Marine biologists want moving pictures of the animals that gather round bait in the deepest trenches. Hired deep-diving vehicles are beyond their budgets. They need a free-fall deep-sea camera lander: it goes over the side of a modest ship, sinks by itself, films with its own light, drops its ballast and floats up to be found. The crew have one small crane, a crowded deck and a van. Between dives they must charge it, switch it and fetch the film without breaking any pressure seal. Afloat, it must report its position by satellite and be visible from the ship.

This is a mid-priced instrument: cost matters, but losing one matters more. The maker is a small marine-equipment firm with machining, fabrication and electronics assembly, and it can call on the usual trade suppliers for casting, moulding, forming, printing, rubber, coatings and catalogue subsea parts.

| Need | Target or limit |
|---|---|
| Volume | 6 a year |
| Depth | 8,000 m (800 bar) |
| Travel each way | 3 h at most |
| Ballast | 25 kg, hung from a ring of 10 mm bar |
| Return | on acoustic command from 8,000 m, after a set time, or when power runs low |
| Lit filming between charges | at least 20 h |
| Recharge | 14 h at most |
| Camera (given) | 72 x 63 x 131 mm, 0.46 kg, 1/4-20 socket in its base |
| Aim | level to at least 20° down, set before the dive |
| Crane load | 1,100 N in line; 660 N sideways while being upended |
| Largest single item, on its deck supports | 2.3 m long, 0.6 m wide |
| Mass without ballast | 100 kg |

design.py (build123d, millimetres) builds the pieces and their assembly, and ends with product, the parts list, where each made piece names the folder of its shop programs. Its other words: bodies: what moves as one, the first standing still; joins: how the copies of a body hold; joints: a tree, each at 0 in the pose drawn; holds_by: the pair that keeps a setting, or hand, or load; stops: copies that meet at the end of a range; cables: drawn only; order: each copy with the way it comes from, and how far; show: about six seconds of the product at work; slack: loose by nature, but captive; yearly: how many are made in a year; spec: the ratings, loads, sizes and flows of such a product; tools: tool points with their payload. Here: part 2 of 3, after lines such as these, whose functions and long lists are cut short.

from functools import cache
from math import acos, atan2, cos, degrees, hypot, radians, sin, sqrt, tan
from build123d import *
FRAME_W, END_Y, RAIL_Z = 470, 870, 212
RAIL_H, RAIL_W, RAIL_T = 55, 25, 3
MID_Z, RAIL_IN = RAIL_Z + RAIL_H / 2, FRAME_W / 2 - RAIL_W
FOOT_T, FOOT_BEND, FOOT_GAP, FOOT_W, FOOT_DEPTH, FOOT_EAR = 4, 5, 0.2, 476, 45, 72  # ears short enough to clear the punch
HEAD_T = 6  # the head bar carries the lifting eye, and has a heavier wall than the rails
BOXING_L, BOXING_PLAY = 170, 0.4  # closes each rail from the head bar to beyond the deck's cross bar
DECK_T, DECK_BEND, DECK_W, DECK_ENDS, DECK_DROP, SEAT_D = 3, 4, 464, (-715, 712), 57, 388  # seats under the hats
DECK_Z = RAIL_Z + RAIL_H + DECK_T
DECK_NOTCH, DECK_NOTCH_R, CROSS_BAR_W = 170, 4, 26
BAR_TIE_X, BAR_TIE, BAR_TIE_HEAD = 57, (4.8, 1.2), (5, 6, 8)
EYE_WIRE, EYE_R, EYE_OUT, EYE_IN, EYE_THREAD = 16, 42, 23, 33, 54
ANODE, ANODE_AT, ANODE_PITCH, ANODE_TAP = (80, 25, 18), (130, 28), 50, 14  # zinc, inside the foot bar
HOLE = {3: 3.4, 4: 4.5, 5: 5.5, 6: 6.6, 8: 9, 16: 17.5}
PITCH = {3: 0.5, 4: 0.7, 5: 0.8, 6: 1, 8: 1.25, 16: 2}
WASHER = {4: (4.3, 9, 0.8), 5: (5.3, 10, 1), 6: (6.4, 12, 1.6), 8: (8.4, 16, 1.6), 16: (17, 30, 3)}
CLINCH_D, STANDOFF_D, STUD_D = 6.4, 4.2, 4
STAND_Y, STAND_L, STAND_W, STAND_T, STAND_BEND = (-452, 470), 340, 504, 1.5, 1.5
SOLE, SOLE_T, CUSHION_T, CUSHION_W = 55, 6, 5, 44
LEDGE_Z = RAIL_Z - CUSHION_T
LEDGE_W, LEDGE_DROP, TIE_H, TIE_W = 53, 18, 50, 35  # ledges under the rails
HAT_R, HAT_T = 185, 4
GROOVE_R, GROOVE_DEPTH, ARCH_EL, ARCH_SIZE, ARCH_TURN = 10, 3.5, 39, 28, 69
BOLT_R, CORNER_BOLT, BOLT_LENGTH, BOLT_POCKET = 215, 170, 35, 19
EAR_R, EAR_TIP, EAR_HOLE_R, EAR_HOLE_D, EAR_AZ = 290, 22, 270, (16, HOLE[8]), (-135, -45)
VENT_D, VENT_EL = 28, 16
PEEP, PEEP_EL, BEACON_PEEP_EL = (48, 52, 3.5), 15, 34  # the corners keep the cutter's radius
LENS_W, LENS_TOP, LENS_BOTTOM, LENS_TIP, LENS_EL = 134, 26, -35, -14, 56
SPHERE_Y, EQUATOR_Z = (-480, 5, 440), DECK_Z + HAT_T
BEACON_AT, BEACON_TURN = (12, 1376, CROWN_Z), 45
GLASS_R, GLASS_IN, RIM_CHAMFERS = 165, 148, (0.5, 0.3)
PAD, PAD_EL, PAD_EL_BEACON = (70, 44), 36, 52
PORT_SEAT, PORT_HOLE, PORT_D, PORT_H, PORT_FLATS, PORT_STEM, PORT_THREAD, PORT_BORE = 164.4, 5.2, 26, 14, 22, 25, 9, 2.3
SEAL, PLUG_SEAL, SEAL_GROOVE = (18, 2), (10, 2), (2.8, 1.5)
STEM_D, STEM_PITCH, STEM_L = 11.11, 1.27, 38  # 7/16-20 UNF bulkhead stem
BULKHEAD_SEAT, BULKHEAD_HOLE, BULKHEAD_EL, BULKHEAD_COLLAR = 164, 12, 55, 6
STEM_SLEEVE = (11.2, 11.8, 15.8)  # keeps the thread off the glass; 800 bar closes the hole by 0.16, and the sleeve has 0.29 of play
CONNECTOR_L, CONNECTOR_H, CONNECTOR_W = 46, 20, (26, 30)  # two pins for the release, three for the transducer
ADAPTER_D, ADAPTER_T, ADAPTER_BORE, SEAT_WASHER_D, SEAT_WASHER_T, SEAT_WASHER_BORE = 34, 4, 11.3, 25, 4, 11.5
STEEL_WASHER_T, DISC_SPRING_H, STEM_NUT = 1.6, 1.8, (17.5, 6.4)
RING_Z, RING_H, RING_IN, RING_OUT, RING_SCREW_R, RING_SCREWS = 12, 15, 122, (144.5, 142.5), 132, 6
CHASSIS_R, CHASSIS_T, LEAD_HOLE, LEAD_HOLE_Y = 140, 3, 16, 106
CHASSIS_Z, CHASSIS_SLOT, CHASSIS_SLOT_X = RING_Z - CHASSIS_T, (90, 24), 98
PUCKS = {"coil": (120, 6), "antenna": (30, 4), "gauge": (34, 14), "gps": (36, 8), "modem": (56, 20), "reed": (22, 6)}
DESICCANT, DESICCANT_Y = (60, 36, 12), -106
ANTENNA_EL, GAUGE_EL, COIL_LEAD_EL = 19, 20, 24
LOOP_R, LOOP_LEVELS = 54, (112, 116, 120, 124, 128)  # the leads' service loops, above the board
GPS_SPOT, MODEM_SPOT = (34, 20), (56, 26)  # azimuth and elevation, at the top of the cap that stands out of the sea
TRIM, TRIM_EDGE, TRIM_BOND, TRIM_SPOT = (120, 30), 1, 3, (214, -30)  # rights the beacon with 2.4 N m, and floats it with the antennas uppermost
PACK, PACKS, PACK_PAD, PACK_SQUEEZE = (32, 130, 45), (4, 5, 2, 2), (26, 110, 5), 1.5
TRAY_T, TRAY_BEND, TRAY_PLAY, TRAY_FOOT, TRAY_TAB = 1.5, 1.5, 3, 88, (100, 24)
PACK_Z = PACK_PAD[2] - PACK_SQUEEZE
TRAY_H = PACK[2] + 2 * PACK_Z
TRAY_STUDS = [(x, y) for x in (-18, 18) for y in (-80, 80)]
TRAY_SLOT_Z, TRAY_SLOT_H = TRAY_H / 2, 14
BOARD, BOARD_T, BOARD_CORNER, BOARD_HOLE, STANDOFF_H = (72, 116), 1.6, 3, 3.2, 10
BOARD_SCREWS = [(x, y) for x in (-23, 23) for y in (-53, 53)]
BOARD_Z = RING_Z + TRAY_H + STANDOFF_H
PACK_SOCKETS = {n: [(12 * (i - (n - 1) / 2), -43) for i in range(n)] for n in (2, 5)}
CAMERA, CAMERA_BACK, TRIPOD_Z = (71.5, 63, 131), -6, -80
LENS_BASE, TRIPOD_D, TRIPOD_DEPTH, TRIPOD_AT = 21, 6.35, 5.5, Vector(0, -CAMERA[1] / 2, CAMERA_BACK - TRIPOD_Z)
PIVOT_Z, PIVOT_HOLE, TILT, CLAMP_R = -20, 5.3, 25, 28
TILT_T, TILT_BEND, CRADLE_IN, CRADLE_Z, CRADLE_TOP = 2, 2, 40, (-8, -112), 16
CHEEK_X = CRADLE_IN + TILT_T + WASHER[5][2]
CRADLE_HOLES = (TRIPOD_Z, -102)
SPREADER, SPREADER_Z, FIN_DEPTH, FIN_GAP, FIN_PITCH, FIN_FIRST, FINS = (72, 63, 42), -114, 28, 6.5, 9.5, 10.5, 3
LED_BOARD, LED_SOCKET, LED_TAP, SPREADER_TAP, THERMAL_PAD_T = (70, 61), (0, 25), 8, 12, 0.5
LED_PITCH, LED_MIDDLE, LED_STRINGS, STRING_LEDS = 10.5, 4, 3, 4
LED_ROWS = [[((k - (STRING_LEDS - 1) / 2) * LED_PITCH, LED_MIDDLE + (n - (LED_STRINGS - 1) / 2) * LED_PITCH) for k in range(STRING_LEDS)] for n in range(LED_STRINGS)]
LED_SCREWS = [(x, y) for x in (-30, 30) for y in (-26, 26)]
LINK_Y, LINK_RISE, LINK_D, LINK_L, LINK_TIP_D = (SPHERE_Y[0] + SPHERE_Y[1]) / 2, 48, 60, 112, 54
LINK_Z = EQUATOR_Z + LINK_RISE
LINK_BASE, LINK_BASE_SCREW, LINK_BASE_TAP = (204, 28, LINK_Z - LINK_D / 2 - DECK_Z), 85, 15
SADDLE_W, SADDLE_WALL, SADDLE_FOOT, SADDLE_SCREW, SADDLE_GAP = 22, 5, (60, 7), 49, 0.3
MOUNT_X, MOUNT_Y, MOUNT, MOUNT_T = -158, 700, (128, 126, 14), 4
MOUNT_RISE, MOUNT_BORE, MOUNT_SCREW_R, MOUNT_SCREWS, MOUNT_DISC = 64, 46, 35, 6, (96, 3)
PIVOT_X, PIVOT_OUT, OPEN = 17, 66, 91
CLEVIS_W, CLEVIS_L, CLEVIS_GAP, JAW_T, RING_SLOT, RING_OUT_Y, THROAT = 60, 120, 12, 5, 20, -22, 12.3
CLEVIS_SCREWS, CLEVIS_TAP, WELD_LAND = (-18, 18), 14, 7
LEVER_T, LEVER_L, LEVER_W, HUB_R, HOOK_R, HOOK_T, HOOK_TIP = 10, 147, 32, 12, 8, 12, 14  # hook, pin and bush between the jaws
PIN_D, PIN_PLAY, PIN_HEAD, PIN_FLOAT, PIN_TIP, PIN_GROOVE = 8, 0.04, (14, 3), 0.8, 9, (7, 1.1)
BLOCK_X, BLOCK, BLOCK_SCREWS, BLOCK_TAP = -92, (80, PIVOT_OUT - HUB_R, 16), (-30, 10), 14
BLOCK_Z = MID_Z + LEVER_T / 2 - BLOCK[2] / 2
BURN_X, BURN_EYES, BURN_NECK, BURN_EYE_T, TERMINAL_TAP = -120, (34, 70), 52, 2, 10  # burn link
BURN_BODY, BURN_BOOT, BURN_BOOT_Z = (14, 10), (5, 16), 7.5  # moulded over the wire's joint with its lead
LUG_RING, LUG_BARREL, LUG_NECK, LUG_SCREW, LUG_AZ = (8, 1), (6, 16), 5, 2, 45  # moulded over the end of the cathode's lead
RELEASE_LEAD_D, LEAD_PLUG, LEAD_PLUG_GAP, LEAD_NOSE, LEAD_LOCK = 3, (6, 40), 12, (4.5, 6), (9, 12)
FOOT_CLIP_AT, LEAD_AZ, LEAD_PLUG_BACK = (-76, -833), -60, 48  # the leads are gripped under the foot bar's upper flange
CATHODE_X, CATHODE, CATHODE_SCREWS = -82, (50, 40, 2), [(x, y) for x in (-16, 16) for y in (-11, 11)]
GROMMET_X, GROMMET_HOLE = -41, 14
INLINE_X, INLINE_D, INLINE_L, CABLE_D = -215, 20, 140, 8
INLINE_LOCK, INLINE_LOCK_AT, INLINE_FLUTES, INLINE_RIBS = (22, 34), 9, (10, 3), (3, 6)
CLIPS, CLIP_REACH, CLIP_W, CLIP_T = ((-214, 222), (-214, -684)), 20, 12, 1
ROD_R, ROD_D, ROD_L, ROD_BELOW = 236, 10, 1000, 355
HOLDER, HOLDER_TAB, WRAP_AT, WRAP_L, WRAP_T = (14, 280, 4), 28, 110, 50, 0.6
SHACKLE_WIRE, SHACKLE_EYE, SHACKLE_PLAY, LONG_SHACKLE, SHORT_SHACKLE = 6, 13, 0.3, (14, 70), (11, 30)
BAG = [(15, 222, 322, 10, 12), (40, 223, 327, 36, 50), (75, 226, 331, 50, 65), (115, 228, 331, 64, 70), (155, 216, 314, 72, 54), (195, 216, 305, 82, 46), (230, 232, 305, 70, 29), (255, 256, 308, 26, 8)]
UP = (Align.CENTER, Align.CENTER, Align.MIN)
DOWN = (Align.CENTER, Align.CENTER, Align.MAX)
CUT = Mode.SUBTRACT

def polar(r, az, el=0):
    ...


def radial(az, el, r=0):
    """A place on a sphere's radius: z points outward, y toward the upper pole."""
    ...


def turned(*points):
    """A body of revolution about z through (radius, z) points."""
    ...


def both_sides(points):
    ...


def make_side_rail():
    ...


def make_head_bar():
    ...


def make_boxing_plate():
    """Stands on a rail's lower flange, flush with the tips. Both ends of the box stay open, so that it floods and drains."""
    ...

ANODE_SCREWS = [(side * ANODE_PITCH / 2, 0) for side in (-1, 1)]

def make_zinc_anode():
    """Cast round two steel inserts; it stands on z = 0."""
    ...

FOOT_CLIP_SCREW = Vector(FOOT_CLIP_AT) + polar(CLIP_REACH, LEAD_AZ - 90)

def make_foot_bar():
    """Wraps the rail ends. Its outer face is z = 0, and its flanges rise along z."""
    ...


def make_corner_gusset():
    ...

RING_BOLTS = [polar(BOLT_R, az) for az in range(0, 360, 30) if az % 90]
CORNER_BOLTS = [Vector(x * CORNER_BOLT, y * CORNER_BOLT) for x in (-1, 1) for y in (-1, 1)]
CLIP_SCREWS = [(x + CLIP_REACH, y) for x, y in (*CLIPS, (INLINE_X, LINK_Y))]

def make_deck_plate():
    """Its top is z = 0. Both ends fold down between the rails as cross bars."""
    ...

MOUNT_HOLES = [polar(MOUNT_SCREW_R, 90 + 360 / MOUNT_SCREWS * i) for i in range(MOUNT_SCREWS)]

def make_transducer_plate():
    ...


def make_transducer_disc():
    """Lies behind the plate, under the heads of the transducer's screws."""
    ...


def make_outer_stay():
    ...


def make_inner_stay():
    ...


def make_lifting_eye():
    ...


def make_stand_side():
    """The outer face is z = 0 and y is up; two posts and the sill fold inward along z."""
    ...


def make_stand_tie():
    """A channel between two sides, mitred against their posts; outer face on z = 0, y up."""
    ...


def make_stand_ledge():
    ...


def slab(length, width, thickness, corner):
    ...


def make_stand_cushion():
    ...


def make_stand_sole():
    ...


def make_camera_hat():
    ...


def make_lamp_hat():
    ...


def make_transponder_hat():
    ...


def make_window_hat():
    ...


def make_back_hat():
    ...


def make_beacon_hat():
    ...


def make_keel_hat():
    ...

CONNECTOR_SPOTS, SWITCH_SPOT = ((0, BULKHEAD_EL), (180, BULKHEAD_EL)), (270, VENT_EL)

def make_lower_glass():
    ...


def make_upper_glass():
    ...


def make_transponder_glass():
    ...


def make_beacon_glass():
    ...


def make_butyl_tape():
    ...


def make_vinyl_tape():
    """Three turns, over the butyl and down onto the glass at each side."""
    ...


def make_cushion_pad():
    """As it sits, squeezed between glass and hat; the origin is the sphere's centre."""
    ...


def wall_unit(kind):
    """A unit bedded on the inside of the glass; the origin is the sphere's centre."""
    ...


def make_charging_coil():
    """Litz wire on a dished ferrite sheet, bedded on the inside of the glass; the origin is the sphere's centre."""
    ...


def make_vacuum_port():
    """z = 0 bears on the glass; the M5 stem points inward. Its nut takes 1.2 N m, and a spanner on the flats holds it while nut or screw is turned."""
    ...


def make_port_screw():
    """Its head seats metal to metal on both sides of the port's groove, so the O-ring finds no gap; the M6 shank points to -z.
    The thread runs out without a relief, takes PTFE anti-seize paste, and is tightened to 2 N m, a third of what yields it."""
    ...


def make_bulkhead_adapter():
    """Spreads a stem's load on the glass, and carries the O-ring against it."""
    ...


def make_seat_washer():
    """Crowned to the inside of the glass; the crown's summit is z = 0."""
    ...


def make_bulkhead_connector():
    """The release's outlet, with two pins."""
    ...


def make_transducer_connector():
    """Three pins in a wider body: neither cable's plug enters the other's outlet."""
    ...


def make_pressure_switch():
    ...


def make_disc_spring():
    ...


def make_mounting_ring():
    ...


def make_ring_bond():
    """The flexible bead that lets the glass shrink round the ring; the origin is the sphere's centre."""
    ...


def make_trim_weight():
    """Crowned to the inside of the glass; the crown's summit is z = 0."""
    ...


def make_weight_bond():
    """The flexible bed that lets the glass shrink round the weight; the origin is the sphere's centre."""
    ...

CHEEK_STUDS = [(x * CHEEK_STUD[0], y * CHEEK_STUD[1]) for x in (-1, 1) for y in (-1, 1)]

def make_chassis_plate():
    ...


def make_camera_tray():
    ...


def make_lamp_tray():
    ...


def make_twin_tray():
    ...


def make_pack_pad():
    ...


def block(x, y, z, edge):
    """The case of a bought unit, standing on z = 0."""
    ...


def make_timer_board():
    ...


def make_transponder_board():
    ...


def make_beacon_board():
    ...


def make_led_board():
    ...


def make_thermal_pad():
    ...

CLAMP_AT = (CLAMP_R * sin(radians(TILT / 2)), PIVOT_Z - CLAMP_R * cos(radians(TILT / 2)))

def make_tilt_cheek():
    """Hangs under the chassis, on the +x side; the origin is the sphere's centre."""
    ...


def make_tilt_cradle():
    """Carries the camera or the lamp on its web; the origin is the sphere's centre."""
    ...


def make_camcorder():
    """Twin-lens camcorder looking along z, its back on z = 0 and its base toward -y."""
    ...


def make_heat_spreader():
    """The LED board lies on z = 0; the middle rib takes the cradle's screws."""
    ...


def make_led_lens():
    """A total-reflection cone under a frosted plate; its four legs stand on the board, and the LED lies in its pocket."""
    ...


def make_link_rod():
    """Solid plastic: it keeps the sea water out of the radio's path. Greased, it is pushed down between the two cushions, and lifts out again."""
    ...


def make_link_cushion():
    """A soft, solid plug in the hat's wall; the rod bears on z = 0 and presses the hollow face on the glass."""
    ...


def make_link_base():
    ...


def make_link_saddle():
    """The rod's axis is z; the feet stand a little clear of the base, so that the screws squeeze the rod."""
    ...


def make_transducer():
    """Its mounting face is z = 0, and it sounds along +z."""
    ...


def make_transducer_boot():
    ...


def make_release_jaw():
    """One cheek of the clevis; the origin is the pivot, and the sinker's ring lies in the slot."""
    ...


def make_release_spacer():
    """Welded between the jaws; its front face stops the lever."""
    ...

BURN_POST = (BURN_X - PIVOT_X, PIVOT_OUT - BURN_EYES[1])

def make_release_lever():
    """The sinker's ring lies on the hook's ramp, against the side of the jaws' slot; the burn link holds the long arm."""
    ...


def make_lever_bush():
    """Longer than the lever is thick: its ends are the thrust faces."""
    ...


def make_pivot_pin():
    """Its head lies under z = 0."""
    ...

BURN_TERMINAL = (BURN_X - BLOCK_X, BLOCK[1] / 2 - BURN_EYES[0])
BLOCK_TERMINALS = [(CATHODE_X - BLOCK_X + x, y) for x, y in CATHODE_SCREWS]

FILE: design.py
def make_burn_block():
    """Insulates the burn link and the cathode from the frame; the shut lever lies against it."""
    with BuildPart() as p:
        Box(*BLOCK)
        fillet(p.edges().filter_by(Axis.Z), 3)
        with Locations(*[(*at, BLOCK[2] / 2) for at in BLOCK_TERMINALS]):
            Cylinder(2, TERMINAL_TAP, align=DOWN, mode=CUT)
        with Locations(BURN_TERMINAL):
            Hole(HOLE[4] / 2)
        with Locations(*[Plane((x, BLOCK[1] / 2, 0), z_dir=(0, -1, 0)) for x in BLOCK_SCREWS]):
            Cylinder(2.5, BLOCK_TAP, align=UP, mode=CUT)
    return p.part


def make_cathode_plate():
    with BuildPart() as p:
        add(slab(*CATHODE, 3))
        with Locations(*CATHODE_SCREWS):
            Hole(HOLE[4] / 2)
    return p.part


def burn_half(d, height, length):
    """Half of the burn link: an insulated eye, and coated wire along y to the bared neck."""
    with BuildPart() as p:
        Cylinder(d / 2, height, align=UP)
        with Locations(Plane((0, 0, BURN_EYE_T / 2), z_dir=(0, length, 0))):
            Cylinder(0.6, abs(length), align=UP)
        Hole(HOLE[4] / 2)
    return p.part


def make_burn_link_tail():
    return burn_half(10, BURN_EYE_T, BURN_EYES[1] - BURN_NECK)


def make_burn_link_stub():
    """Eye and lead come moulded in, so that all the current leaves by the bared neck; the bolt touches no live metal."""
    with BuildPart() as p:
        add(burn_half(*BURN_BODY, BURN_EYES[0] - BURN_NECK))
        with Locations(Plane((0, 0, BURN_BOOT_Z), z_dir=(1, 0, 0))):
            Cylinder(BURN_BOOT[0] / 2, BURN_BOOT[1], align=UP)
        Hole(HOLE[4] / 2)
    return p.part


def make_cathode_lug():
    """A solid stainless ring; the lead leaves its moulded barrel along +x, and no copper meets the sea."""
    (ring, t), (d, length) = LUG_RING, LUG_BARREL
    with BuildPart() as p:
        Cylinder(ring / 2, t, align=UP)
        Box(LUG_NECK + d / 2, d / 2, t, align=(Align.MIN, Align.CENTER, Align.MIN))
        with Locations(Plane((LUG_NECK, 0, d / 2 + t / 2), z_dir=(1, 0, 0))):
            Cylinder(d / 2, length, align=UP)
        Hole(WASHER[4][0] / 2)
    return p.part


def make_lead_plug():
    """The pin half of a wet connector: it mates at z = 0, and its lead leaves along +z."""
    r, half, lead = LEAD_PLUG[0] / 2, LEAD_PLUG[1] / 2, RELEASE_LEAD_D / 2
    nose, deep = LEAD_NOSE[0] / 2, LEAD_NOSE[1]
    return turned((lead, half), (lead + 0.5, half), (r, half - 8), (r, 0), (nose, 0), (nose, -deep), (lead, -deep))


def make_lead_socket():
    """The socket half, with the locking sleeve that screws onto the pin half; its lead leaves along -z."""
    r, half, lead = LEAD_PLUG[0] / 2, LEAD_PLUG[1] / 2, RELEASE_LEAD_D / 2
    lock, reach = LEAD_LOCK[0] / 2, LEAD_LOCK[1] / 2
    with BuildPart() as p:
        add(turned((lead, -half), (lead + 0.5, -half), (r, 8 - half), (r, -reach - 2), (lock, -reach), (lock, reach - 0.5), (lock - 0.5, reach), (lead, reach)))
        add(make_lead_plug(), mode=CUT)
    return p.part


# ---------------------------------------------------------------- rigging


def make_rod_holder():
    """Bolted on a beacon ear; x runs outward from the sphere's axis."""
    with BuildPart() as p:
        with BuildSketch():
            with Locations((ROD_R, 0)):
                RectangleRounded(*HOLDER[:2], 3)
                Rectangle(EAR_HOLE_R - ROD_R, HOLDER_TAB, align=(Align.MIN, Align.CENTER))
            with Locations((EAR_HOLE_R, 0)):
                Circle(HOLDER_TAB / 2)
                Circle(HOLE[8] / 2, mode=CUT)
        extrude(amount=HOLDER[2])
    return p.part


def make_rod_wrap():
    """Tape round the holder and the rod that lies on it; it runs along z."""
    r, w, h = ROD_D / 2, HOLDER[0] / 2, HOLDER[2]
    with BuildPart() as p:
        with BuildSketch():
            for grow, mode in ((WRAP_T, Mode.ADD), (0, CUT)):
                with BuildSketch(mode=Mode.PRIVATE) as loop:
                    Polygon(*both_sides([(w + grow, -grow), (w + grow, h), (r + grow, h + r)]), align=None)
                    with Locations((0, h + r)):
                        Circle(r + grow)
                add(loop.sketch, mode=mode)
        extrude(amount=WRAP_L / 2, both=True)
    return p.part


def shackle(bend, leg):
    """Hangs by its bow, in the x-z plane; the origin is the centre of the bow."""
    with BuildPart() as p:
        with BuildLine(Plane.XZ) as path:
            Line((bend, -leg), (bend, 0))
            CenterArc((0, 0), bend, 0, 180)
            Line((-bend, 0), (-bend, -leg))
        with BuildSketch(Plane.XY.offset(-leg)):
            with Locations((bend, 0)):
                Circle(SHACKLE_WIRE / 2)
        sweep(path=path.line)
        with Locations(*[Plane((x, 0, -leg), z_dir=(1, 0, 0)) for x in (-bend, bend)]):
            Cylinder(SHACKLE_EYE / 2, SHACKLE_WIRE + 1)
            Cylinder(SHACKLE_WIRE / 2, SHACKLE_WIRE + 2, mode=CUT)
    return p.part


def shackle_pin(bend):
    r, reach = SHACKLE_WIRE / 2, bend + (SHACKLE_WIRE + 1) / 2
    with BuildPart() as p:
        add(turned((0, -reach), (r, -reach), (r, reach), (r + 2, reach), (r + 2, reach + 2), (0, reach + 2)))
        with Locations((0, 0, reach + 2)):
            Box(9, 3, 8, align=UP)
    return p.part


def cable_clip(d, leads=1):
    """A P-clip as it sits, drawn shut round one lead or several side by side, along z; its seat is y = 0, and its foot points to +x."""
    r, spread = d / 2, (leads - 1) * d
    with BuildPart() as p:
        with BuildSketch():
            Rectangle(CLIP_REACH + 7, 2 * CLIP_T, align=Align.MIN)
            with Locations((0, r + CLIP_T)):
                for size, mode in ((d + 2 * CLIP_T, Mode.ADD), (d, CUT)):
                    if spread:
                        SlotCenterToCenter(spread, size, mode=mode)
                    else:
                        Circle(size / 2, mode=mode)
        extrude(amount=CLIP_W / 2, both=True)
        with Locations(Plane((CLIP_REACH, 0, 0), z_dir=(0, 1, 0))):
            Hole(HOLE[5] / 2)
    return p.part


def make_bar_tie():
    """Drawn tight round the cross bar at the deck's head end; the bar's outer top corner is the origin, and it runs along z."""
    with BuildPart() as p:
        with BuildSketch(mode=Mode.PRIVATE) as bar:
            Polygon((0, 0), (-CROSS_BAR_W, 0), (-CROSS_BAR_W, -DECK_T), (-DECK_T, -DECK_DROP), (0, -DECK_DROP), align=None)
            fillet(bar.vertices().sort_by_distance((0, 0))[0], DECK_BEND + DECK_T)
        with BuildSketch():
            offset(bar.sketch, BAR_TIE[1])
            add(bar.sketch, mode=CUT)
        extrude(amount=BAR_TIE[0] / 2, both=True)
        with Locations((0, -DECK_DROP / 2)):
            Box(*BAR_TIE_HEAD, align=(Align.MIN, Align.CENTER, Align.CENTER))
    return p.part


def make_inline_plug():
    """A mated pair along z, with a fluted locking sleeve and a ribbed grip at each end."""
    r, half = INLINE_D / 2, INLINE_L / 2
    side = [(0, half), (r - 5, half), (r - 2, half - 22), (r - 2, half - 40), (r, half - 42)]
    with BuildPart() as p:
        with Locations((0, 0, INLINE_LOCK_AT)):
            Cylinder(INLINE_LOCK[0] / 2, INLINE_LOCK[1], align=UP)
            with PolarLocations((INLINE_LOCK[0] + INLINE_FLUTES[1]) / 2 - 0.8, INLINE_FLUTES[0], start_angle=9):
                Cylinder(INLINE_FLUTES[1] / 2, INLINE_LOCK[1], align=UP, mode=CUT)
        add(turned(*side, *((x, -z) for x, z in reversed(side))))
        with Locations(*[(0, 0, end * (half - 6 - i * INLINE_RIBS[1])) for end in (-1, 1) for i in range(INLINE_RIBS[0])]):
            Cylinder(r - 1.5, 2)
    return p.part


def grommet(hole, wall):
    """Sits in a sheet between z = 0 and z = wall; its cone is pushed through."""
    bore, neck = hole / 2 - 2, hole / 2
    return turned((bore, -2), (neck + 2, -2), (neck + 2, 0), (neck, 0), (neck, wall), (neck + 0.5, wall), (neck - 1, wall + 3), (bore, wall + 3))


def make_bait_bag():
    """It lies on the flanges of two hats, and drapes over their bolts."""
    with BuildPart() as p:
        for x, y, z, across, high in BAG:
            with BuildSketch(Plane.YZ.offset(x)):
                with Locations((y, z)):
                    Ellipse(across, high)
        loft()
        split(bisect_by=Plane.XY.offset(EQUATOR_Z + HAT_T))
        with Locations(*[(at.X, y + at.Y, EQUATOR_Z) for y in SPHERE_Y[1:] for at in (*RING_BOLTS, *CORNER_BOLTS)]):
            Cylinder(BOLT_POCKET / 2, BOLT_LENGTH - HAT_T, align=UP, mode=CUT)
    return p.part


# ---------------------------------------------------------------- standard parts


def screw(d, length, head_d, head_h, crown=0.0):
    with BuildPart() as p:
        Cylinder(head_d / 2, head_h, align=UP)
        if crown:
            fillet(p.edges().group_by(Axis.Z)[-1], crown)
        Cylinder(d / 2, length, align=DOWN)
        with BuildSketch(Plane.XY.offset(head_h)):
            RegularPolygon(0.3 * d, 6, major_radius=False)
        extrude(amount=-head_h / 2, mode=CUT)
    return p.part


def hex_bolt(d, length, flats, head_h):
    with BuildPart() as p:
        with BuildSketch():
            RegularPolygon(flats / 2, 6, major_radius=False)
        extrude(amount=head_h)
        Cylinder(d / 2, length, align=DOWN)
    return p.part


def nut(d, flats, height, collar=0.0):
    with BuildPart() as p:
        with BuildSketch():
            RegularPolygon(flats / 2, 6, major_radius=False)
        extrude(amount=height)
        if collar:
            Cylinder(0.45 * flats, height + collar, align=UP)
        Hole(d / 2)
    return p.part


def washer(bore, outside, thickness):
    return turned((bore / 2, 0), (outside / 2, 0), (outside / 2, thickness), (bore / 2, thickness))


def pin(d, length):
    return turned((0, 0), (d / 2, 0), (d / 2, length), (0, length))


def o_ring(bore, cord):
    with BuildPart() as p:
        Torus((bore + cord) / 2, cord / 2)
    return p.part


def make_clinch_nut():
    return turned((2.5, -0.9), (CLINCH_D / 2, -0.9), (CLINCH_D / 2, 0), (4.35, 0), (4.35, 2), (2.5, 2))


def make_pin_clip():
    with BuildPart() as p:
        add(washer(PIN_GROOVE[0], 14, 0.9))
        Box(14, 5.8, 2, align=(Align.MIN, Align.CENTER, Align.CENTER), mode=CUT)
    return p.part


# ---------------------------------------------------------------- places

PX, PY, PZ = Vector(1, 0, 0), Vector(0, 1, 0), Vector(0, 0, 1)
SIDES = (-1, 1)
FLIP = Rot(0, 180, 0)


def facing(origin, way):
    """A place whose z points along a level way, with its y up."""
    return Location(Plane(origin, x_dir=PZ.cross(way), z_dir=way))


def rise(z):
    return Pos(0, 0, z)


def spot(place, *point):
    return (place * Pos(*point)).position


def way_of(place, *way):
    return spot(place, *way) - place.position


BEACON = Pos(BEACON_AT)
SPHERES = [*(Pos(0, y, EQUATOR_Z) for y in SPHERE_Y), BEACON * Rot(0, 0, BEACON_TURN)]
CAMERA_S, LAMP_S, TRANSPONDER_S, BEACON_S = SPHERES
TILTED = SPHERES[:2]
FOOT = Location(Plane((0, -END_Y, MID_Z), x_dir=PX, z_dir=PY))
PIVOT = Pos(PIVOT_X, -END_Y - PIVOT_OUT, MID_Z)
BURN_BLOCK = Pos(BLOCK_X, -END_Y - BLOCK[1] / 2, BLOCK_Z)
BURN_STUB = BURN_BLOCK * Pos(*BURN_TERMINAL, BLOCK[2] / 2)
CATHODE_TOPS = [BURN_BLOCK * Pos(*at, BLOCK[2] / 2 + CATHODE[2]) for at in BLOCK_TERMINALS]
LUG = CATHODE_TOPS[LUG_SCREW] * Rot(0, 0, LUG_AZ)
FLANGE_UNDER, LEAD_RISE = RAIL_Z + RAIL_H + FOOT_GAP, CLIP_T + RELEASE_LEAD_D / 2
FOOT_RUN = facing((*FOOT_CLIP_AT, FLANGE_UNDER - LEAD_RISE), polar(1, LEAD_AZ))  # between the two leads, in the foot clip
LEAD_CLIPS = [facing((*CLIPS[1], DECK_Z), -PY), FOOT_RUN * Rot(0, 0, 180) * Pos(0, -LEAD_RISE)]
# The two pairs face opposite ways: the burn link's lead ends in a pin and the cathode's in a socket, so they cannot be crossed.
LEAD_PLUGS = [FOOT_RUN * Pos(side * LEAD_PLUG_GAP / 2, 0, -LEAD_PLUG_BACK) * Rot(0, 90 - 90 * side, 0) for side in SIDES]
CLIP_BOLTS = [*((Pos(*at, DECK_Z), 2 * CLIP_T, DECK_T) for at in CLIP_SCREWS), (Pos(FOOT_CLIP_SCREW + PZ * FLANGE_UNDER), FOOT_T, 2 * CLIP_T)]  # seat, grip above, grip below
ZINC = Pos(ANODE_AT[0], ANODE_AT[1] - END_Y, RAIL_Z - FOOT_GAP)
EYE_OUTSIDE = [facing((side * EYE_R, END_Y, MID_Z), PY) for side in SIDES]
EYE_INSIDE = [facing((side * EYE_R, END_Y - HEAD_T, MID_Z), -PY) for side in SIDES]
TRANSDUCER = facing((MOUNT_X, MOUNT_Y, DECK_Z + MOUNT_RISE), PY)
EAR_WEB = EAR_R - EAR_HOLE_R - EAR_HOLE_D[0] / 2
TETHER = BEACON * Pos(0, EAR_WEB / 2 - EAR_R, HAT_T + SHACKLE_PLAY - sqrt((LONG_SHACKLE[0] - SHACKLE_WIRE / 2) ** 2 - (EAR_WEB / 2) ** 2))
SHACKLE = TETHER * rise(SHACKLE_WIRE - LONG_SHACKLE[1] - SHORT_SHACKLE[0])
HAT_BOLTS = [*(s * Pos(at) for s in SPHERES[:3] for at in RING_BOLTS), *(BEACON_S * Pos(polar(BOLT_R, az)) for az in range(0, 360, 30))]
DECK_BOLTS = [s * Pos(at) for s in SPHERES[:3] for at in CORNER_BOLTS]
EAR_BOLT = BEACON * Pos(EAR_HOLE_R, 0)
BOLT_HEADS = [*(b * FLIP * rise(HAT_T) for b in HAT_BOLTS), *(b * FLIP * rise(HAT_T + DECK_T) for b in DECK_BOLTS), EAR_BOLT * FLIP * rise(HAT_T)]
BOLT_NUTS = [*(b * rise(HAT_T) for b in (*HAT_BOLTS, *DECK_BOLTS)), EAR_BOLT * rise(HAT_T + HOLDER[2])]
BULKHEADS = [*(TRANSPONDER_S * radial(*at) for at in CONNECTOR_SPOTS), BEACON_S * radial(*SWITCH_SPOT)]
PAD_ELS = [PAD_EL, PAD_EL, PAD_EL, PAD_EL_BEACON]
COIL_SPOTS = [(az, ARCH_EL) for az in (0, 90, 270, 180)]  # under the middle of a hat's panel, on which the charger's dish is laid
REED_SPOTS = [(az, VENT_EL) for az in (180, 180, 180, 0)]  # behind a vent, which lets a hand magnet onto the glass
ANTENNA_SPOTS = [(90, ANTENNA_EL), (270, ANTENNA_EL)]
GAUGE_SPOTS = [(270, GAUGE_EL), (0, GAUGE_EL), (90, LENS_EL), (90, BEACON_PEEP_EL)]  # each is read through an opening of its hat
COILS, REEDS, ANTENNAS, GAUGES = ([s * radial(*at) for s, at in zip(SPHERES, spots)] for spots in (COIL_SPOTS, REED_SPOTS, ANTENNA_SPOTS, GAUGE_SPOTS))
GPS, MODEM, WEIGHT = (BEACON_S * radial(*at) for at in (GPS_SPOT, MODEM_SPOT, TRIM_SPOT))
PACK_X = [[(i - (n - 1) / 2) * PACK[0] for i in range(n)] for n in PACKS]
PACK_PLACES = [s * Pos(x, 0, RING_Z) for s, row in zip(SPHERES, PACK_X) for x in row]
TILT_SCREWS = [s * facing((0, y, z), PX * side) for s in TILTED for side in SIDES for y, z in ((0, PIVOT_Z), CLAMP_AT)]
LED = LAMP_S * rise(SPREADER_Z - THERMAL_PAD_T) * FLIP
STAND_SIDES = [(side, y) for y in STAND_Y for side in SIDES]

if __name__ == "__main__":
    rail, boxing, gusset, jaw, cheek, cradle = make_side_rail(), make_boxing_plate(), make_corner_gusset(), make_release_jaw(), make_tilt_cheek(), make_tilt_cradle()
    stand_side, tie, ledge, cushion, sole = make_stand_side(), make_stand_tie(), make_stand_ledge(), make_stand_cushion(), make_stand_sole()
    window_hat, upper_glass, lower_glass = make_window_hat(), make_upper_glass(), make_lower_glass()
    butyl, vinyl, pad, port, ring, bond, chassis = make_butyl_tape(), make_vinyl_tape(), make_cushion_pad(), make_vacuum_port(), make_mounting_ring(), make_ring_bond(), make_chassis_plate()
    adapter, seat_washer, stem_sleeve, disc_spring = make_bulkhead_adapter(), make_seat_washer(), washer(*STEM_SLEEVE), make_disc_spring()
    twin_tray, pack, pack_pad, timer_board, link_cushion = make_twin_tray(), block(*PACK, 3), make_pack_pad(), make_timer_board(), make_link_cushion()
    coil, reed, antenna, gauge, desiccant = make_charging_coil(), wall_unit("reed"), wall_unit("antenna"), wall_unit("gauge"), block(*DESICCANT, 4)
    wrap, lead_clip, chassis_grommet, clinch_nut = make_rod_wrap(), cable_clip(RELEASE_LEAD_D, 2), grommet(LEAD_HOLE, CHASSIS_T), make_clinch_nut()
    m8x35, m6x12, m6x16, m6x20 = hex_bolt(8, BOLT_LENGTH, 13, 5.3), screw(6, 12, 10.5, 3.3, 3), screw(6, 16, 10, 6), screw(6, 20, 10, 6)
    m5x8, m5x16_button, m5x16, m4x10, m4x16, m3x8 = screw(5, 8, 8.5, 5), screw(5, 16, 9.5, 2.75, 2.5), screw(5, 16, 8.5, 5), screw(4, 10, 7.6, 2.2, 2), screw(4, 16, 7, 4), screw(3, 8, 5.6, 2.4, 1.2)
    m16_nut, m16_lock, m8_lock, m5_lock, m4_lock, stem_nut = nut(16, 24, 14.8), nut(16, 24, 14.8, 4), nut(8, 13, 6.8, 2.4), nut(5, 8, 4.7, 1.5), nut(4, 7, 3.2, 1.8), nut(STEM_D, *STEM_NUT)
    m16_washer, m8_washer, m5_washer, m4_washer, stem_washer = washer(*WASHER[16]), washer(*WASHER[8]), washer(*WASHER[5]), washer(*WASHER[4]), washer(12, 24, STEEL_WASHER_T)
    stud, standoff, seal, plug_seal = pin(STUD_D, 12), washer(3, STANDOFF_D, STANDOFF_H), o_ring(*SEAL), o_ring(*PLUG_SEAL)
    port_screw, lead_plug, bar_tie, m6x16_button = make_port_screw(), make_lead_plug(), make_bar_tie(), screw(6, 16, 10.5, 3.3, 3)
    lead_socket, led_lens = make_lead_socket(), make_led_lens()
    port_inside, stem_inside = GLASS_IN + 0.1 - WASHER[5][2], GLASS_IN - SEAT_WASHER_T - STEEL_WASHER_T
    assembly = Compound(children=[
        *[Location(Plane((side * FRAME_W / 2, 0, MID_Z), x_dir=PY, z_dir=-PX * side)) * rail for side in SIDES],  # Side rail
        facing((0, END_Y, MID_Z), -PY) * make_head_bar(),  # Head bar-1
        *[facing((side * RAIL_IN, END_Y - RAIL_W - BOXING_L / 2, RAIL_Z + RAIL_T), PX * side) * boxing for side in SIDES],  # Boxing plate
        FOOT * make_foot_bar(),  # Foot bar-1
        *[Pos(side * RAIL_IN, END_Y - RAIL_W, z) * Rot(0, 0, turn) * gusset for z in (RAIL_Z, RAIL_Z + RAIL_H - RAIL_T) for side, turn in ((-1, -90), (1, 180))],  # Corner gusset
        rise(DECK_Z) * make_deck_plate(),  # Deck plate-1
        facing((MOUNT_X, MOUNT_Y, DECK_Z), -PY) * make_transducer_plate(),  # Transducer plate-1
        facing((MOUNT_X - MOUNT[0] / 2 + MOUNT_T, MOUNT_Y - MOUNT_T, DECK_Z), -PX) * make_outer_stay(),  # Outer stay-1
        facing((MOUNT_X + MOUNT[0] / 2, MOUNT_Y - MOUNT_T, DECK_Z), -PX) * make_inner_stay(),  # Inner stay-1
        Pos(0, END_Y, MID_Z) * make_lifting_eye(),  # Lifting eye-1
        *[place * m16_washer for place in (*EYE_OUTSIDE, *EYE_INSIDE)],  # Eye washer

        *[place * rise(WASHER[16][2]) * m16_nut for place in EYE_OUTSIDE],  # Eye nut
        *[place * rise(WASHER[16][2]) * m16_lock for place in EYE_INSIDE],  # Eye locknut
        ZINC * make_zinc_anode(),  # Zinc anode-1
        *[ZINC * Pos(*at, -FOOT_T) * FLIP * m6x16_button for at in ANODE_SCREWS],  # Anode screw
        *[facing((side * BAR_TIE_X, DECK_ENDS[1], DECK_Z), PX) * bar_tie for side in SIDES],  # Bar tie
        *[facing((side * STAND_W / 2, y, SOLE_T), -PX * side) * stand_side for side, y in STAND_SIDES],  # Stand side
        *[facing((0, y + side * STAND_L / 2, SOLE_T), -PY * side) * tie for side, y in STAND_SIDES],  # Stand tie
        *[Pos(side * (STAND_W / 2 - STAND_T), y, LEDGE_Z) * Rot(0, 0, 90 * side) * ledge for side, y in STAND_SIDES],  # Stand ledge
        *[Pos(side * (STAND_W - LEDGE_W) / 2, y, LEDGE_Z) * Rot(0, 0, 90) * cushion for side, y in STAND_SIDES],  # Stand cushion
        *[Pos(side * (STAND_W - SOLE) / 2, y + end * (STAND_L - SOLE) / 2) * sole for y in STAND_Y for end in SIDES for side in SIDES],  # Stand sole
        CAMERA_S * make_camera_hat(),  # Camera hat-1
        LAMP_S * make_lamp_hat(),  # Lamp hat-1
        TRANSPONDER_S * make_transponder_hat(),  # Transponder hat-1
        *[s * FLIP * window_hat for s in TILTED],  # Window hat
        TRANSPONDER_S * FLIP * make_back_hat(),  # Back hat-1
        BEACON_S * make_beacon_hat(),  # Beacon hat-1
        BEACON_S * FLIP * make_keel_hat(),  # Keel hat-1
        *[place * m8_washer for place in BOLT_HEADS],  # Head washer
        *[place * rise(WASHER[8][2]) * m8x35 for place in BOLT_HEADS],  # Hat bolt
        *[place * m8_washer for place in BOLT_NUTS],  # Nut washer
        *[place * rise(WASHER[8][2]) * m8_lock for place in BOLT_NUTS],  # Hat nut
        *[s * upper_glass for s in TILTED],  # Upper glass
        TRANSPONDER_S * make_transponder_glass(),  # Transponder glass-1
        BEACON_S * make_beacon_glass(),  # Beacon glass-1
        *[s * FLIP * lower_glass for s in SPHERES],  # Lower glass
        *[s * butyl for s in SPHERES],  # Butyl tape
        *[s * vinyl for s in SPHERES],  # Vinyl tape
        *[s * radial(az, half * el) * pad for s, el in zip(SPHERES, PAD_ELS) for half in (1, -1) for az in range(0, 360, 90)],  # Cushion pad
        *[s * rise(PORT_SEAT) * port for s in SPHERES],  # Vacuum port
        *[s * rise(PORT_SEAT + SEAL_GROOVE[1] / 2) * seal for s in SPHERES],  # Port seal
        *[s * rise(port_inside) * m5_washer for s in SPHERES],  # Port soft washer
        *[s * rise(port_inside) * FLIP * m5_washer for s in SPHERES],  # Port washer
        *[s * rise(port_inside - WASHER[5][2]) * FLIP * m5_lock for s in SPHERES],  # Port nut
        *[s * rise(PORT_SEAT + PORT_H - SEAL_GROOVE[1] / 2) * plug_seal for s in SPHERES],  # Port screw seal
        *[s * rise(PORT_SEAT + PORT_H) * port_screw for s in SPHERES],  # Port screw
        *[b * rise(BULKHEAD_SEAT) * adapter for b in BULKHEADS],  # Bulkhead adapter
        *[b * rise(BULKHEAD_SEAT + SEAL_GROOVE[1] / 2) * seal for b in BULKHEADS],  # Adapter seal
        BULKHEADS[0] * rise(BULKHEAD_SEAT + ADAPTER_T) * make_bulkhead_connector(),  # Bulkhead connector-1
        BULKHEADS[1] * rise(BULKHEAD_SEAT + ADAPTER_T) * make_transducer_connector(),  # Transducer connector-1
        BULKHEADS[2] * rise(BULKHEAD_SEAT + ADAPTER_T) * make_pressure_switch(),  # Pressure switch-1
        *[b * rise(BULKHEAD_SEAT - STEM_SLEEVE[2]) * stem_sleeve for b in BULKHEADS],  # Stem sleeve
        *[b * rise(GLASS_IN) * seat_washer for b in BULKHEADS],  # Seat washer
        *[b * rise(stem_inside) * stem_washer for b in BULKHEADS],  # Stem washer
        *[b * rise(stem_inside - DISC_SPRING_H) * disc_spring for b in BULKHEADS],  # Disc spring
        *[b * rise(stem_inside - DISC_SPRING_H) * FLIP * stem_nut for b in BULKHEADS],  # Stem nut
        *[place * coil for place in COILS],  # Charging coil
        *[place * reed for place in REEDS],  # Reed switch
        *[place * antenna for place in ANTENNAS],  # Link antenna
        *[place * gauge for place in GAUGES],  # Vacuum gauge
        GPS * wall_unit("gps"),  # GPS antenna-1
        MODEM * wall_unit("modem"),  # Satellite modem-1
        WEIGHT * rise(GLASS_IN - TRIM_BOND) * make_trim_weight(),  # Trim weight-1
        WEIGHT * make_weight_bond(),  # Weight bond-1
        *[s * rise(RING_Z) * ring for s in SPHERES],  # Mounting ring
        *[s * bond for s in SPHERES],  # Ring bond
        *[s * rise(CHASSIS_Z) * chassis for s in SPHERES],  # Chassis plate
        *[s * Pos(polar(RING_SCREW_R, 360 / RING_SCREWS * i)) * rise(CHASSIS_Z) * FLIP * m4x16 for s in SPHERES for i in range(RING_SCREWS)],  # Chassis screw
        *[s * Pos(0, LEAD_HOLE_Y, CHASSIS_Z) * chassis_grommet for s in TILTED],  # Chassis grommet
        *[s * Pos(0, DESICCANT_Y, CHASSIS_Z) * FLIP * desiccant for s in SPHERES],  # Desiccant bag
        *[s * Pos(*at, CHASSIS_Z) * stud for s in SPHERES for at in TRAY_STUDS],  # Tray stud
        *[s * Pos(*at, RING_Z + TRAY_T) * m4_lock for s in SPHERES for at in TRAY_STUDS],  # Tray nut
        *[place * rise(PACK_Z) * pack for place in PACK_PLACES],  # Battery pack
        *[place * rise(z) * pack_pad for z in (0, TRAY_H - PACK_PAD[2]) for place in PACK_PLACES],  # Pack pad
        CAMERA_S * rise(RING_Z) * make_camera_tray(),  # Camera tray-1
        LAMP_S * rise(RING_Z) * make_lamp_tray(),  # Lamp tray-1
        *[s * rise(RING_Z) * twin_tray for s in SPHERES[2:]],  # Twin tray
        *[s * Pos(*at, BOARD_Z - STANDOFF_H) * standoff for s in SPHERES for at in BOARD_SCREWS],  # Standoff
        *[s * rise(BOARD_Z) * timer_board for s in TILTED],  # Timer board
        TRANSPONDER_S * rise(BOARD_Z) * make_transponder_board(),  # Transponder board-1
        BEACON_S * rise(BOARD_Z) * make_beacon_board(),  # Beacon board-1
        *[s * Pos(*at, BOARD_Z + BOARD_T) * m3x8 for s in SPHERES for at in BOARD_SCREWS],  # Board screw
        *[s * Pos(*at, RING_Z) * FLIP * stud for s in TILTED for at in CHEEK_STUDS],  # Cheek stud
        *[s * Pos(*at, CHASSIS_Z - TILT_T) * FLIP * m4_lock for s in TILTED for at in CHEEK_STUDS],  # Cheek nut
        *[s * Rot(0, 0, turn) * cheek for s in TILTED for turn in (180, 0)],  # Tilt cheek
        *[s * cradle for s in TILTED],  # Tilt cradle
        *[place * rise(CRADLE_IN) * FLIP * clinch_nut for place in TILT_SCREWS],  # Cradle nut
        *[place * rise(CRADLE_IN + TILT_T) * m5_washer for place in TILT_SCREWS],  # Friction washer
        *[place * rise(CHEEK_X + TILT_T) * m5_washer for place in TILT_SCREWS],  # Tilt washer
        *[place * rise(CHEEK_X + TILT_T + WASHER[5][2]) * m5x8 for place in TILT_SCREWS],  # Tilt screw
        CAMERA_S * rise(CAMERA_BACK) * FLIP * make_camcorder(),  # Camcorder-1
        CAMERA_S * facing((0, -CAMERA[1] / 2 - TILT_T, TRIPOD_Z), -PY) * screw(TRIPOD_D, TRIPOD_D, 12, 3, 1),  # Tripod screw-1
        LAMP_S * rise(SPREADER_Z) * make_heat_spreader(),  # Heat spreader-1
        *[LAMP_S * facing((0, -SPREADER[1] / 2 - TILT_T, z), -PY) * m6x12 for z in CRADLE_HOLES],  # Spreader screw
        LED * rise(-THERMAL_PAD_T) * make_thermal_pad(),  # Thermal pad-1
        LED * make_led_board(),  # LED board-1
        *[LED * Pos(*at, BOARD_T) * led_lens for row in LED_ROWS for at in row],  # LED lens
        *[LED * Pos(*at, BOARD_T) * m3x8 for at in LED_SCREWS],  # LED screw
        facing((0, LINK_Y, LINK_Z), PY) * make_link_rod(),  # Link rod-1
        *[facing((0, LINK_Y + side * LINK_L / 2, LINK_Z), PY * side) * link_cushion for side in SIDES],  # Link cushion
        Pos(0, LINK_Y, DECK_Z) * make_link_base(),  # Link base-1
        *[Pos(side * LINK_BASE_SCREW, LINK_Y, DECK_Z - DECK_T) * FLIP * m6x16 for side in SIDES],  # Base screw
        facing((0, LINK_Y - SADDLE_W / 2, LINK_Z), PY) * make_link_saddle(),  # Link saddle-1
        *[Pos(side * SADDLE_SCREW, LINK_Y, DECK_Z + LINK_BASE[2] + SADDLE_GAP + SADDLE_FOOT[1]) * m6x20 for side in SIDES],  # Saddle screw
        TRANSDUCER * make_transducer(),  # Transducer-1
        TRANSDUCER * make_transducer_boot(),  # Transducer boot-1
        TRANSDUCER * FLIP * rise(MOUNT_T) * make_transducer_disc(),  # Transducer disc-1
        *[TRANSDUCER * Pos(at) * FLIP * rise(MOUNT_T + MOUNT_DISC[1]) * m6x16_button for at in MOUNT_HOLES],  # Transducer screw
        *[PIVOT * rise(z) * jaw for z in (-CLEVIS_GAP / 2 - JAW_T, CLEVIS_GAP / 2)],  # Release jaw
        PIVOT * make_release_spacer(),  # Release spacer-1
        *[FOOT * Pos(x, 0, FOOT_T) * m6x16 for x in CLEVIS_SCREWS],  # Clevis screw
        PIVOT * make_release_lever(),  # Release lever-1
        PIVOT * make_lever_bush(),  # Lever bush-1
        PIVOT * rise(-CLEVIS_GAP / 2 - JAW_T) * make_pivot_pin(),  # Pivot pin-1
        PIVOT * rise(CLEVIS_GAP / 2 + JAW_T + PIN_FLOAT) * make_pin_clip(),  # Pin clip-1
        BURN_BLOCK * make_burn_block(),  # Burn block-1
        *[FOOT * Pos(BLOCK_X + x, MID_Z - BLOCK_Z, FOOT_T) * m5x16 for x in BLOCK_SCREWS],  # Block screw
        BURN_BLOCK * Pos(CATHODE_X - BLOCK_X, 0, BLOCK[2] / 2) * make_cathode_plate(),  # Cathode plate-1
        LUG * make_cathode_lug(),  # Cathode lug-1
        *[place * rise(LUG_RING[1] * (i == LUG_SCREW)) * m4x10 for i, place in enumerate(CATHODE_TOPS)],  # Terminal screw
        BURN_STUB * make_burn_link_stub(),  # Burn link stub-1
        PIVOT * Pos(*BURN_POST, LEVER_T / 2) * make_burn_link_tail(),  # Burn link tail-1
        *[BURN_STUB * rise(z) * m4_washer for z in (BURN_BODY[1], -BLOCK[2] - WASHER[4][2])],  # Stub washer
        BURN_STUB * rise(BURN_BODY[1] + WASHER[4][2]) * screw(4, 35, 7, 4),  # Stub bolt-1
        BURN_STUB * rise(-BLOCK[2] - WASHER[4][2]) * FLIP * m4_lock,  # Stub nut-1
        *[place * lead_plug for place in LEAD_PLUGS],  # Lead plug
        *[place * lead_socket for place in LEAD_PLUGS],  # Lead socket
        PIVOT * Pos(*BURN_POST, LEVER_T / 2 + BURN_EYE_T) * m4x10,  # Lever screw-1
        FOOT * Pos(GROMMET_X, 0) * grommet(GROMMET_HOLE, FOOT_T),  # Foot grommet-1
        facing((*CLIPS[0], DECK_Z), -PY) * cable_clip(CABLE_D),  # Cable clip-1
        *[place * lead_clip for place in LEAD_CLIPS],  # Lead clip
        facing((INLINE_X, LINK_Y, DECK_Z), -PY) * cable_clip(INLINE_D),  # Plug clip-1
        facing((INLINE_X, LINK_Y, DECK_Z + CLIP_T + INLINE_D / 2), PY) * make_inline_plug(),  # Inline plug-1
        *[seat * rise(above) * m5x16_button for seat, above, _ in CLIP_BOLTS],  # Clip screw
        *[seat * rise(-below) * FLIP * m5_lock for seat, _, below in CLIP_BOLTS],  # Clip nut
        BEACON * rise(HAT_T) * make_rod_holder(),  # Rod holder-1
        BEACON * facing((ROD_R, -ROD_BELOW, HAT_T + HOLDER[2] + ROD_D / 2), PY) * pin(ROD_D, ROD_L),  # Marker rod-1
        *[BEACON * facing((ROD_R, side * WRAP_AT, HAT_T), PY) * wrap for side in SIDES],  # Rod tape
        TETHER * Rot(0, 0, -90) * shackle(*LONG_SHACKLE),  # Long shackle-1
        TETHER * facing((0, 0, -LONG_SHACKLE[1]), -PY) * shackle_pin(LONG_SHACKLE[0]),  # Long shackle pin-1
        SHACKLE * shackle(*SHORT_SHACKLE),  # Shackle-1
        SHACKLE * facing((0, 0, -SHORT_SHACKLE[1]), PX) * shackle_pin(SHORT_SHACKLE[0]),  # Shackle pin-1
        make_bait_bag(),  # Bait bag-1
    ])


# ---------------------------------------------------------------- product

ALUMINIUM, ORANGE, STAINLESS, BLACK = "aluminium 5052-H32", "#ffa200 plastic", "stainless steel", "black rubber"
A4 = "stainless steel 316"


def made(name, material, finish, **more):
    return {name: {"folder": name.lower().replace(" ", "_"), "material": material, "finish": finish, **more}}


def bought(name, what, **more):
    return {name: {"bought": what, **more}}


def fixing(name, what):
    return bought(name, what, material=A4, finish=STAINLESS)


def thread(male, d, pitch, start, end):
    return {"male": male, "d": d, "pitch": pitch, "from": list(start), "to": list(end)}


def screw_shackle(name, what, bend, leg, grams):
    near, far = (side * (SHACKLE_WIRE + 1) / 2 - bend for side in (1, -1))
    bow = bought(name, what, material=A4, finish=STAINLESS, grams=grams, threads=[thread(False, SHACKLE_WIRE, PITCH[6], (near, 0, -leg), (far, 0, -leg))])
    return bow | bought(name + " pin", what, material=A4, finish=STAINLESS, grams=9, threads=[thread(True, SHACKLE_WIRE, PITCH[6], (0, 0, far), (0, 0, near + 2))])


def names(piece, count, first=0):
    return [f"{piece}-{first + i + 1}" for i in range(count)]


def share(piece, k, each=1):
    """The copies of a piece that belong to the k-th sphere or stand."""
    return names(piece, each, k * each)


def pairs(one, many, how):
    return [[one, other, how] for other in many]


def put(copies, way=None, travel=0, **more):
    step = {"put": [copies] if isinstance(copies, str) else copies, **more}
    return {**step, "from": list(way), "travel": travel} if way else step


def moved(copies, *legs):
    return put(copies, path=[list(leg) for leg in legs])


def group(name, *steps):
    return {"group": name, "steps": list(steps)}


def bolting(first, count):
    return [put(names("Head washer", count, first), -PZ, 200), put(names("Hat bolt", count, first), -PZ, 200), put(names("Nut washer", count, first), PZ, 200), put(names("Hat nut", count, first), PZ, 200)]


UPPER_GLASS = ["Upper glass-1", "Upper glass-2", "Transponder glass-1", "Beacon glass-1"]
UPPER_HAT = ["Camera hat-1", "Lamp hat-1", "Transponder hat-1", "Beacon hat-1"]
LOWER_HAT = ["Window hat-1", "Window hat-2", "Back hat-1", "Keel hat-1"]
TRAYS = ["Camera tray-1", "Lamp tray-1", "Twin tray-1", "Twin tray-2"]
BOARDS = ["Timer board-1", "Timer board-2", "Transponder board-1", "Beacon board-1"]
RADIOS = [["Link antenna-1"], ["Link antenna-2"], [], ["GPS antenna-1", "Satellite modem-1"]]
WALL_UNITS = [[*share("Charging coil", k), *share("Reed switch", k), *share("Vacuum gauge", k), *RADIOS[k]] for k in range(4)]
STEMS = ["Bulkhead connector-1", "Transducer connector-1", "Pressure switch-1"]
LENSES = names("LED lens", LED_STRINGS * STRING_LEDS)
TILT_LOADS = [["Camcorder-1", "Tripod screw-1"], ["Heat spreader-1", *names("Spreader screw", 2), "Thermal pad-1", "LED board-1", *LENSES, *names("LED screw", 4)]]


def packs_of(piece, k, layer=0):
    return names(piece, PACKS[k], sum(PACKS[:k]) + layer * sum(PACKS))


def tilt_body(k):
    return [*share("Tilt cradle", k), *TILT_LOADS[k], *(c for piece in ("Cradle nut", "Friction washer", "Tilt washer", "Tilt screw") for c in share(piece, k, 4))]


def stand_steps(k):
    sides, ties, ledges = (share(piece, k, 2) for piece in ("Stand side", "Stand tie", "Stand ledge"))
    return group(f"stand {k + 1}", put(ties), put(sides[0], -PX, 100), put(sides[1], PX, 100), put(ledges, PZ, 80), put(share("Stand cushion", k, 2), PZ, 60), put(share("Stand sole", k, 4), -PZ, 20))


def tilt_steps(k):
    nuts, cradle = share("Cradle nut", k, 4), f"cradle {k + 1}"
    load = [[put("Camcorder-1", PY, 80), put("Tripod screw-1", -PY, 20)], [put("Heat spreader-1", PY, 80), put(names("Spreader screw", 2), -PY, 20), put("Thermal pad-1", -PZ, 20), put("LED board-1", -PZ, 20), put(names("LED screw", 4), -PZ, 20), put(LENSES, -PZ, 20)]][k]
    steps = [put(share("Chassis grommet", k), -PZ, 20), put(share("Tilt cheek", k, 2), -PZ, 30), put(share("Cheek nut", k, 4), -PZ, 80)]
    steps += [group(cradle, put(share("Tilt cradle", k)), moved(nuts[:2], PX * 10, PY * 40), moved(nuts[2:], -PX * 10, PY * 40), *load), put("@" + cradle, -PZ, 80), put(share("Friction washer", k, 4), PY, 160)]
    for piece in ("Tilt washer", "Tilt screw"):
        steps += [put(share(piece, k, 4)[:2], -PX, 110), put(share(piece, k, 4)[2:], PX, 110)]
    return steps


def bulkhead_steps(i):
    out = way_of(BULKHEADS[i], 0, 0, 1)
    outer = [put(copy, out, 60) for copy in (f"Adapter seal-{i + 1}", f"Bulkhead adapter-{i + 1}", STEMS[i])]
    return outer + [moved(f"{piece}-{i + 1}", -out * 38, -PZ * 160) for piece in ("Stem sleeve", "Seat washer", "Stem washer", "Disc spring", "Stem nut")]


def sphere_steps(k):
    one = lambda piece: share(piece, k)
    tray = group(f"tray {k + 1}", put(TRAYS[k]), put(share("Standoff", k, 4), -PZ, 70), put(BOARDS[k], PZ, 20), put(share("Board screw", k, 4), PZ, 20))
    chassis = [put(one("Chassis plate")), put(share("Tray stud", k, 4), -PZ, 20), *([put(share("Cheek stud", k, 4), PZ, 30), *tilt_steps(k)] if k < 2 else [])]
    chassis += [put(packs_of("Pack pad", k), PZ, 20), *(put(pack, PZ, 60) for pack in packs_of("Battery pack", k)), put(packs_of("Pack pad", k, 1), PZ, 20), tray, put(f"@tray {k + 1}", PZ, 70), put(share("Tray nut", k, 4), PZ, 80), put(one("Desiccant bag"), -PZ, 150)]
    steps = [put(UPPER_GLASS[k]), put(one("Port seal"), PZ, 20), put(one("Vacuum port"), PZ, 40), *(put(one(piece), -PZ, 170) for piece in ("Port soft washer", "Port washer", "Port nut"))]
    steps += [step for i in ([], [], [0, 1], [2])[k] for step in bulkhead_steps(i)]
    steps += [put(WALL_UNITS[k], -PZ, 140), put(one("Mounting ring"), -PZ, 40), put(one("Ring bond"), in_place="poured")]
    steps += [group(f"chassis {k + 1}", *chassis), put(f"@chassis {k + 1}", -PZ, 180), put(share("Chassis screw", k, RING_SCREWS), -PZ, 170)]  # the leads are plugged in before the chassis rises
    bowl = group("bowl", put(one("Lower glass")), put("Trim weight-1", PZ, 150), put("Weight bond-1", in_place="poured"))
    steps += [bowl, put("@bowl", -PZ, 150)] if k == 3 else [put(one("Lower glass"), -PZ, 150)]
    steps += [put(one("Port screw seal"), PZ, 10), put(one("Port screw"), PZ, 20), put(one("Butyl tape"), in_place="wound"), put(one("Vinyl tape"), in_place="wound")]
    pads = share("Cushion pad", k, 8)
    steps += [put(pads[:4], PZ, 120), put(pads[4:], -PZ, 120), put(LOWER_HAT[k], -PZ, 200), put(UPPER_HAT[k], PZ, 200), *bolting(k * len(RING_BOLTS), len(RING_BOLTS) if k < 3 else 12)]
    if k < 2:
        steps += [put(one("Link cushion"), (PY, -PY)[k], 50)]
    if k == 3:
        steps += [put("Rod holder-1", PZ, 200), *bolting(len(BOLT_HEADS) - 1, 1), put("Marker rod-1", PZ, 200), put(names("Rod tape", 2), in_place="wound")]
        steps += [put("Long shackle-1", PZ, 100), put("Shackle-1", -PZ, 60), put("Long shackle pin-1", -PY, 60), put("Shackle pin-1", PX, 60)]
    return group(f"sphere {k + 1}", *steps)


def sphere_joins(k):
    one = lambda piece: share(piece, k)[0]
    joins = [[one("Butyl tape"), UPPER_GLASS[k], "glue"], [one("Butyl tape"), one("Lower glass"), "glue"], *pairs(one("Vinyl tape"), [UPPER_GLASS[k], one("Lower glass")], "glue")]
    joins += pairs(UPPER_GLASS[k], [one("Ring bond"), *WALL_UNITS[k], *share("Cushion pad", k, 8)[:4]], "glue") + pairs(one("Lower glass"), share("Cushion pad", k, 8)[4:], "glue")
    joins += [[one("Ring bond"), one("Mounting ring"), "glue"], [one("Desiccant bag"), one("Chassis plate"), "glue"], *pairs(one("Chassis plate"), share("Tray stud", k, 4), "press"), *pairs(TRAYS[k], share("Standoff", k, 4), "press")]
    joins += pairs(one("Chassis plate"), packs_of("Pack pad", k), "glue")
    joins += [[pad, pack, "glue"] for layer in (0, 1) for pad, pack in zip(packs_of("Pack pad", k, layer), packs_of("Battery pack", k))]
    return joins + (pairs(one("Chassis plate"), share("Cheek stud", k, 4), "press") + pairs(one("Tilt cradle"), share("Cradle nut", k, 4), "press") if k < 2 else [])


def stand_joins(k):
    sides, ties, ledges, cushions = (share(piece, k, 2) for piece in ("Stand side", "Stand tie", "Stand ledge", "Stand cushion"))
    joins = [[side, tie, "weld"] for side in sides for tie in ties] + [[sole, ties[i // 2], "glue"] for i, sole in enumerate(share("Stand sole", k, 4))]
    for i in (0, 1):
        joins += [[sides[i], ledges[i], "weld"], [cushions[i], ledges[i], "glue"], [f"Side rail-{i + 1}", cushions[i], "rests"]]
    return joins


def cable(d, finish, place, *points, body="frame"):
    """Points are (point, direction), in a place's own coordinates; a third entry names another body."""
    return {"d": d, "finish": finish, "through": [[p[2] if len(p) > 2 else body, list(spot(place, *p[0])), list(way_of(place, *p[1]).normalized())] for p in points]}


# Supply rails and what they feed. Every pack is 14.8 V, 4.7 Ah, with its own fuse on the board, and one main fuse lies behind them all.
# A latching reed switch turns each sphere on and off: one pole of a hand magnet sets it, the other resets it, and it stays so.
#   Camera sphere: 4 packs -> timer board -> 3.3 V 0.3 A for clock and radio (coax to the link antenna); 8.6 V 0.6 A, fused and switched, and the record line, by the load lead to the camcorder.
#     On deck the radio has the camcorder switched on, and the film is read from its wireless card through the glass.
#   Lamp sphere: 5 packs -> timer board -> 3.3 V as above; 14.8 V 0.8 A, fused and switched, by the load lead to the LED board's three step-down drivers.
#   Transponder sphere: 2 packs -> 3.3 V for receiver and controller; 14.8 V 3.3 A for 10 ms -> transformer and choke, 200 V at 10 kHz -> 3-pin -x connector -> transducer;
#     release switch, 14.8 V 0.6 A -> 2-pin +x connector -> in-line plug -> two locked lead plugs of opposite gender -> burn link (anode), sea water, cathode plate.
#   Beacon sphere: 2 packs -> pressure switch lead -> 3.3 V for controller and GPS (coax to its antenna), 5 V 0.5 A by the modem lead.
#   Each sphere is charged at 16.8 V 2 A through hat and glass, by the coil lead: the lamp's in 12 h, the camera's in 10 h. The charger stays on the ship.
BOARD_TOP, LOOP_Z = BOARD_Z + BOARD_T, BOARD_Z + 28
HERE, IN = Location(), (0, 0, -1)


def socket(at):
    return (*at, BOARD_TOP), IN


def service_lead(k, level, d, finish, at, depth, plug):
    """From a unit on the glass, the long way round the pole, to its socket: it still reaches while the chassis hangs below the rim."""
    az, el = at
    turn = (degrees(atan2(plug[1], plug[0])) - az) % 360
    turn, way = (turn, 1) if turn > 180 else (turn - 360, -1)
    climb = [(polar(128, az + 14 * way, 40), way_of(radial(az + 14 * way, 40), way / 2, 1, 0))] if el < 25 else []
    loop = [(polar(LOOP_R, az + turn * i / 5) + PZ * LOOP_LEVELS[level], polar(way, az + turn * i / 5 + 90)) for i in range(1, 5)]
    return cable(d, finish, SPHERES[k], (polar(depth, az, el), -polar(1, az, el)), *climb, *loop, socket(plug))


def unit_lead(k, level, d, kind, at, plug):
    return service_lead(k, level, d, BLACK, at, GLASS_IN - PUCKS[kind][1], plug)


def over_hat(az, el, way):
    place = TRANSPONDER_S * radial(az, el, HAT_R + 11)
    return spot(place, 0, 0, 0), way_of(place, *way, 0)


def from_connector(i):
    return spot(BULKHEADS[i], CONNECTOR_L / 2, 0, HAT_R + 3), way_of(BULKHEADS[i], 1, 0, 0)


def pack_lead(k, i):
    end, x, (plug, row) = -PACK[1] / 2, PACK_X[k][i], PACK_SOCKETS[5 if k < 2 else 2][i]
    return cable(3, "red rubber", SPHERES[k], ((x, end, RING_Z + TRAY_SLOT_Z), -PY), ((x, end - 20, RING_Z + TRAY_SLOT_Z + 22), PZ), (((x + 2 * plug) / 3, end + 1, LOOP_Z), (plug - x, 60, 0)), socket((plug, row)))
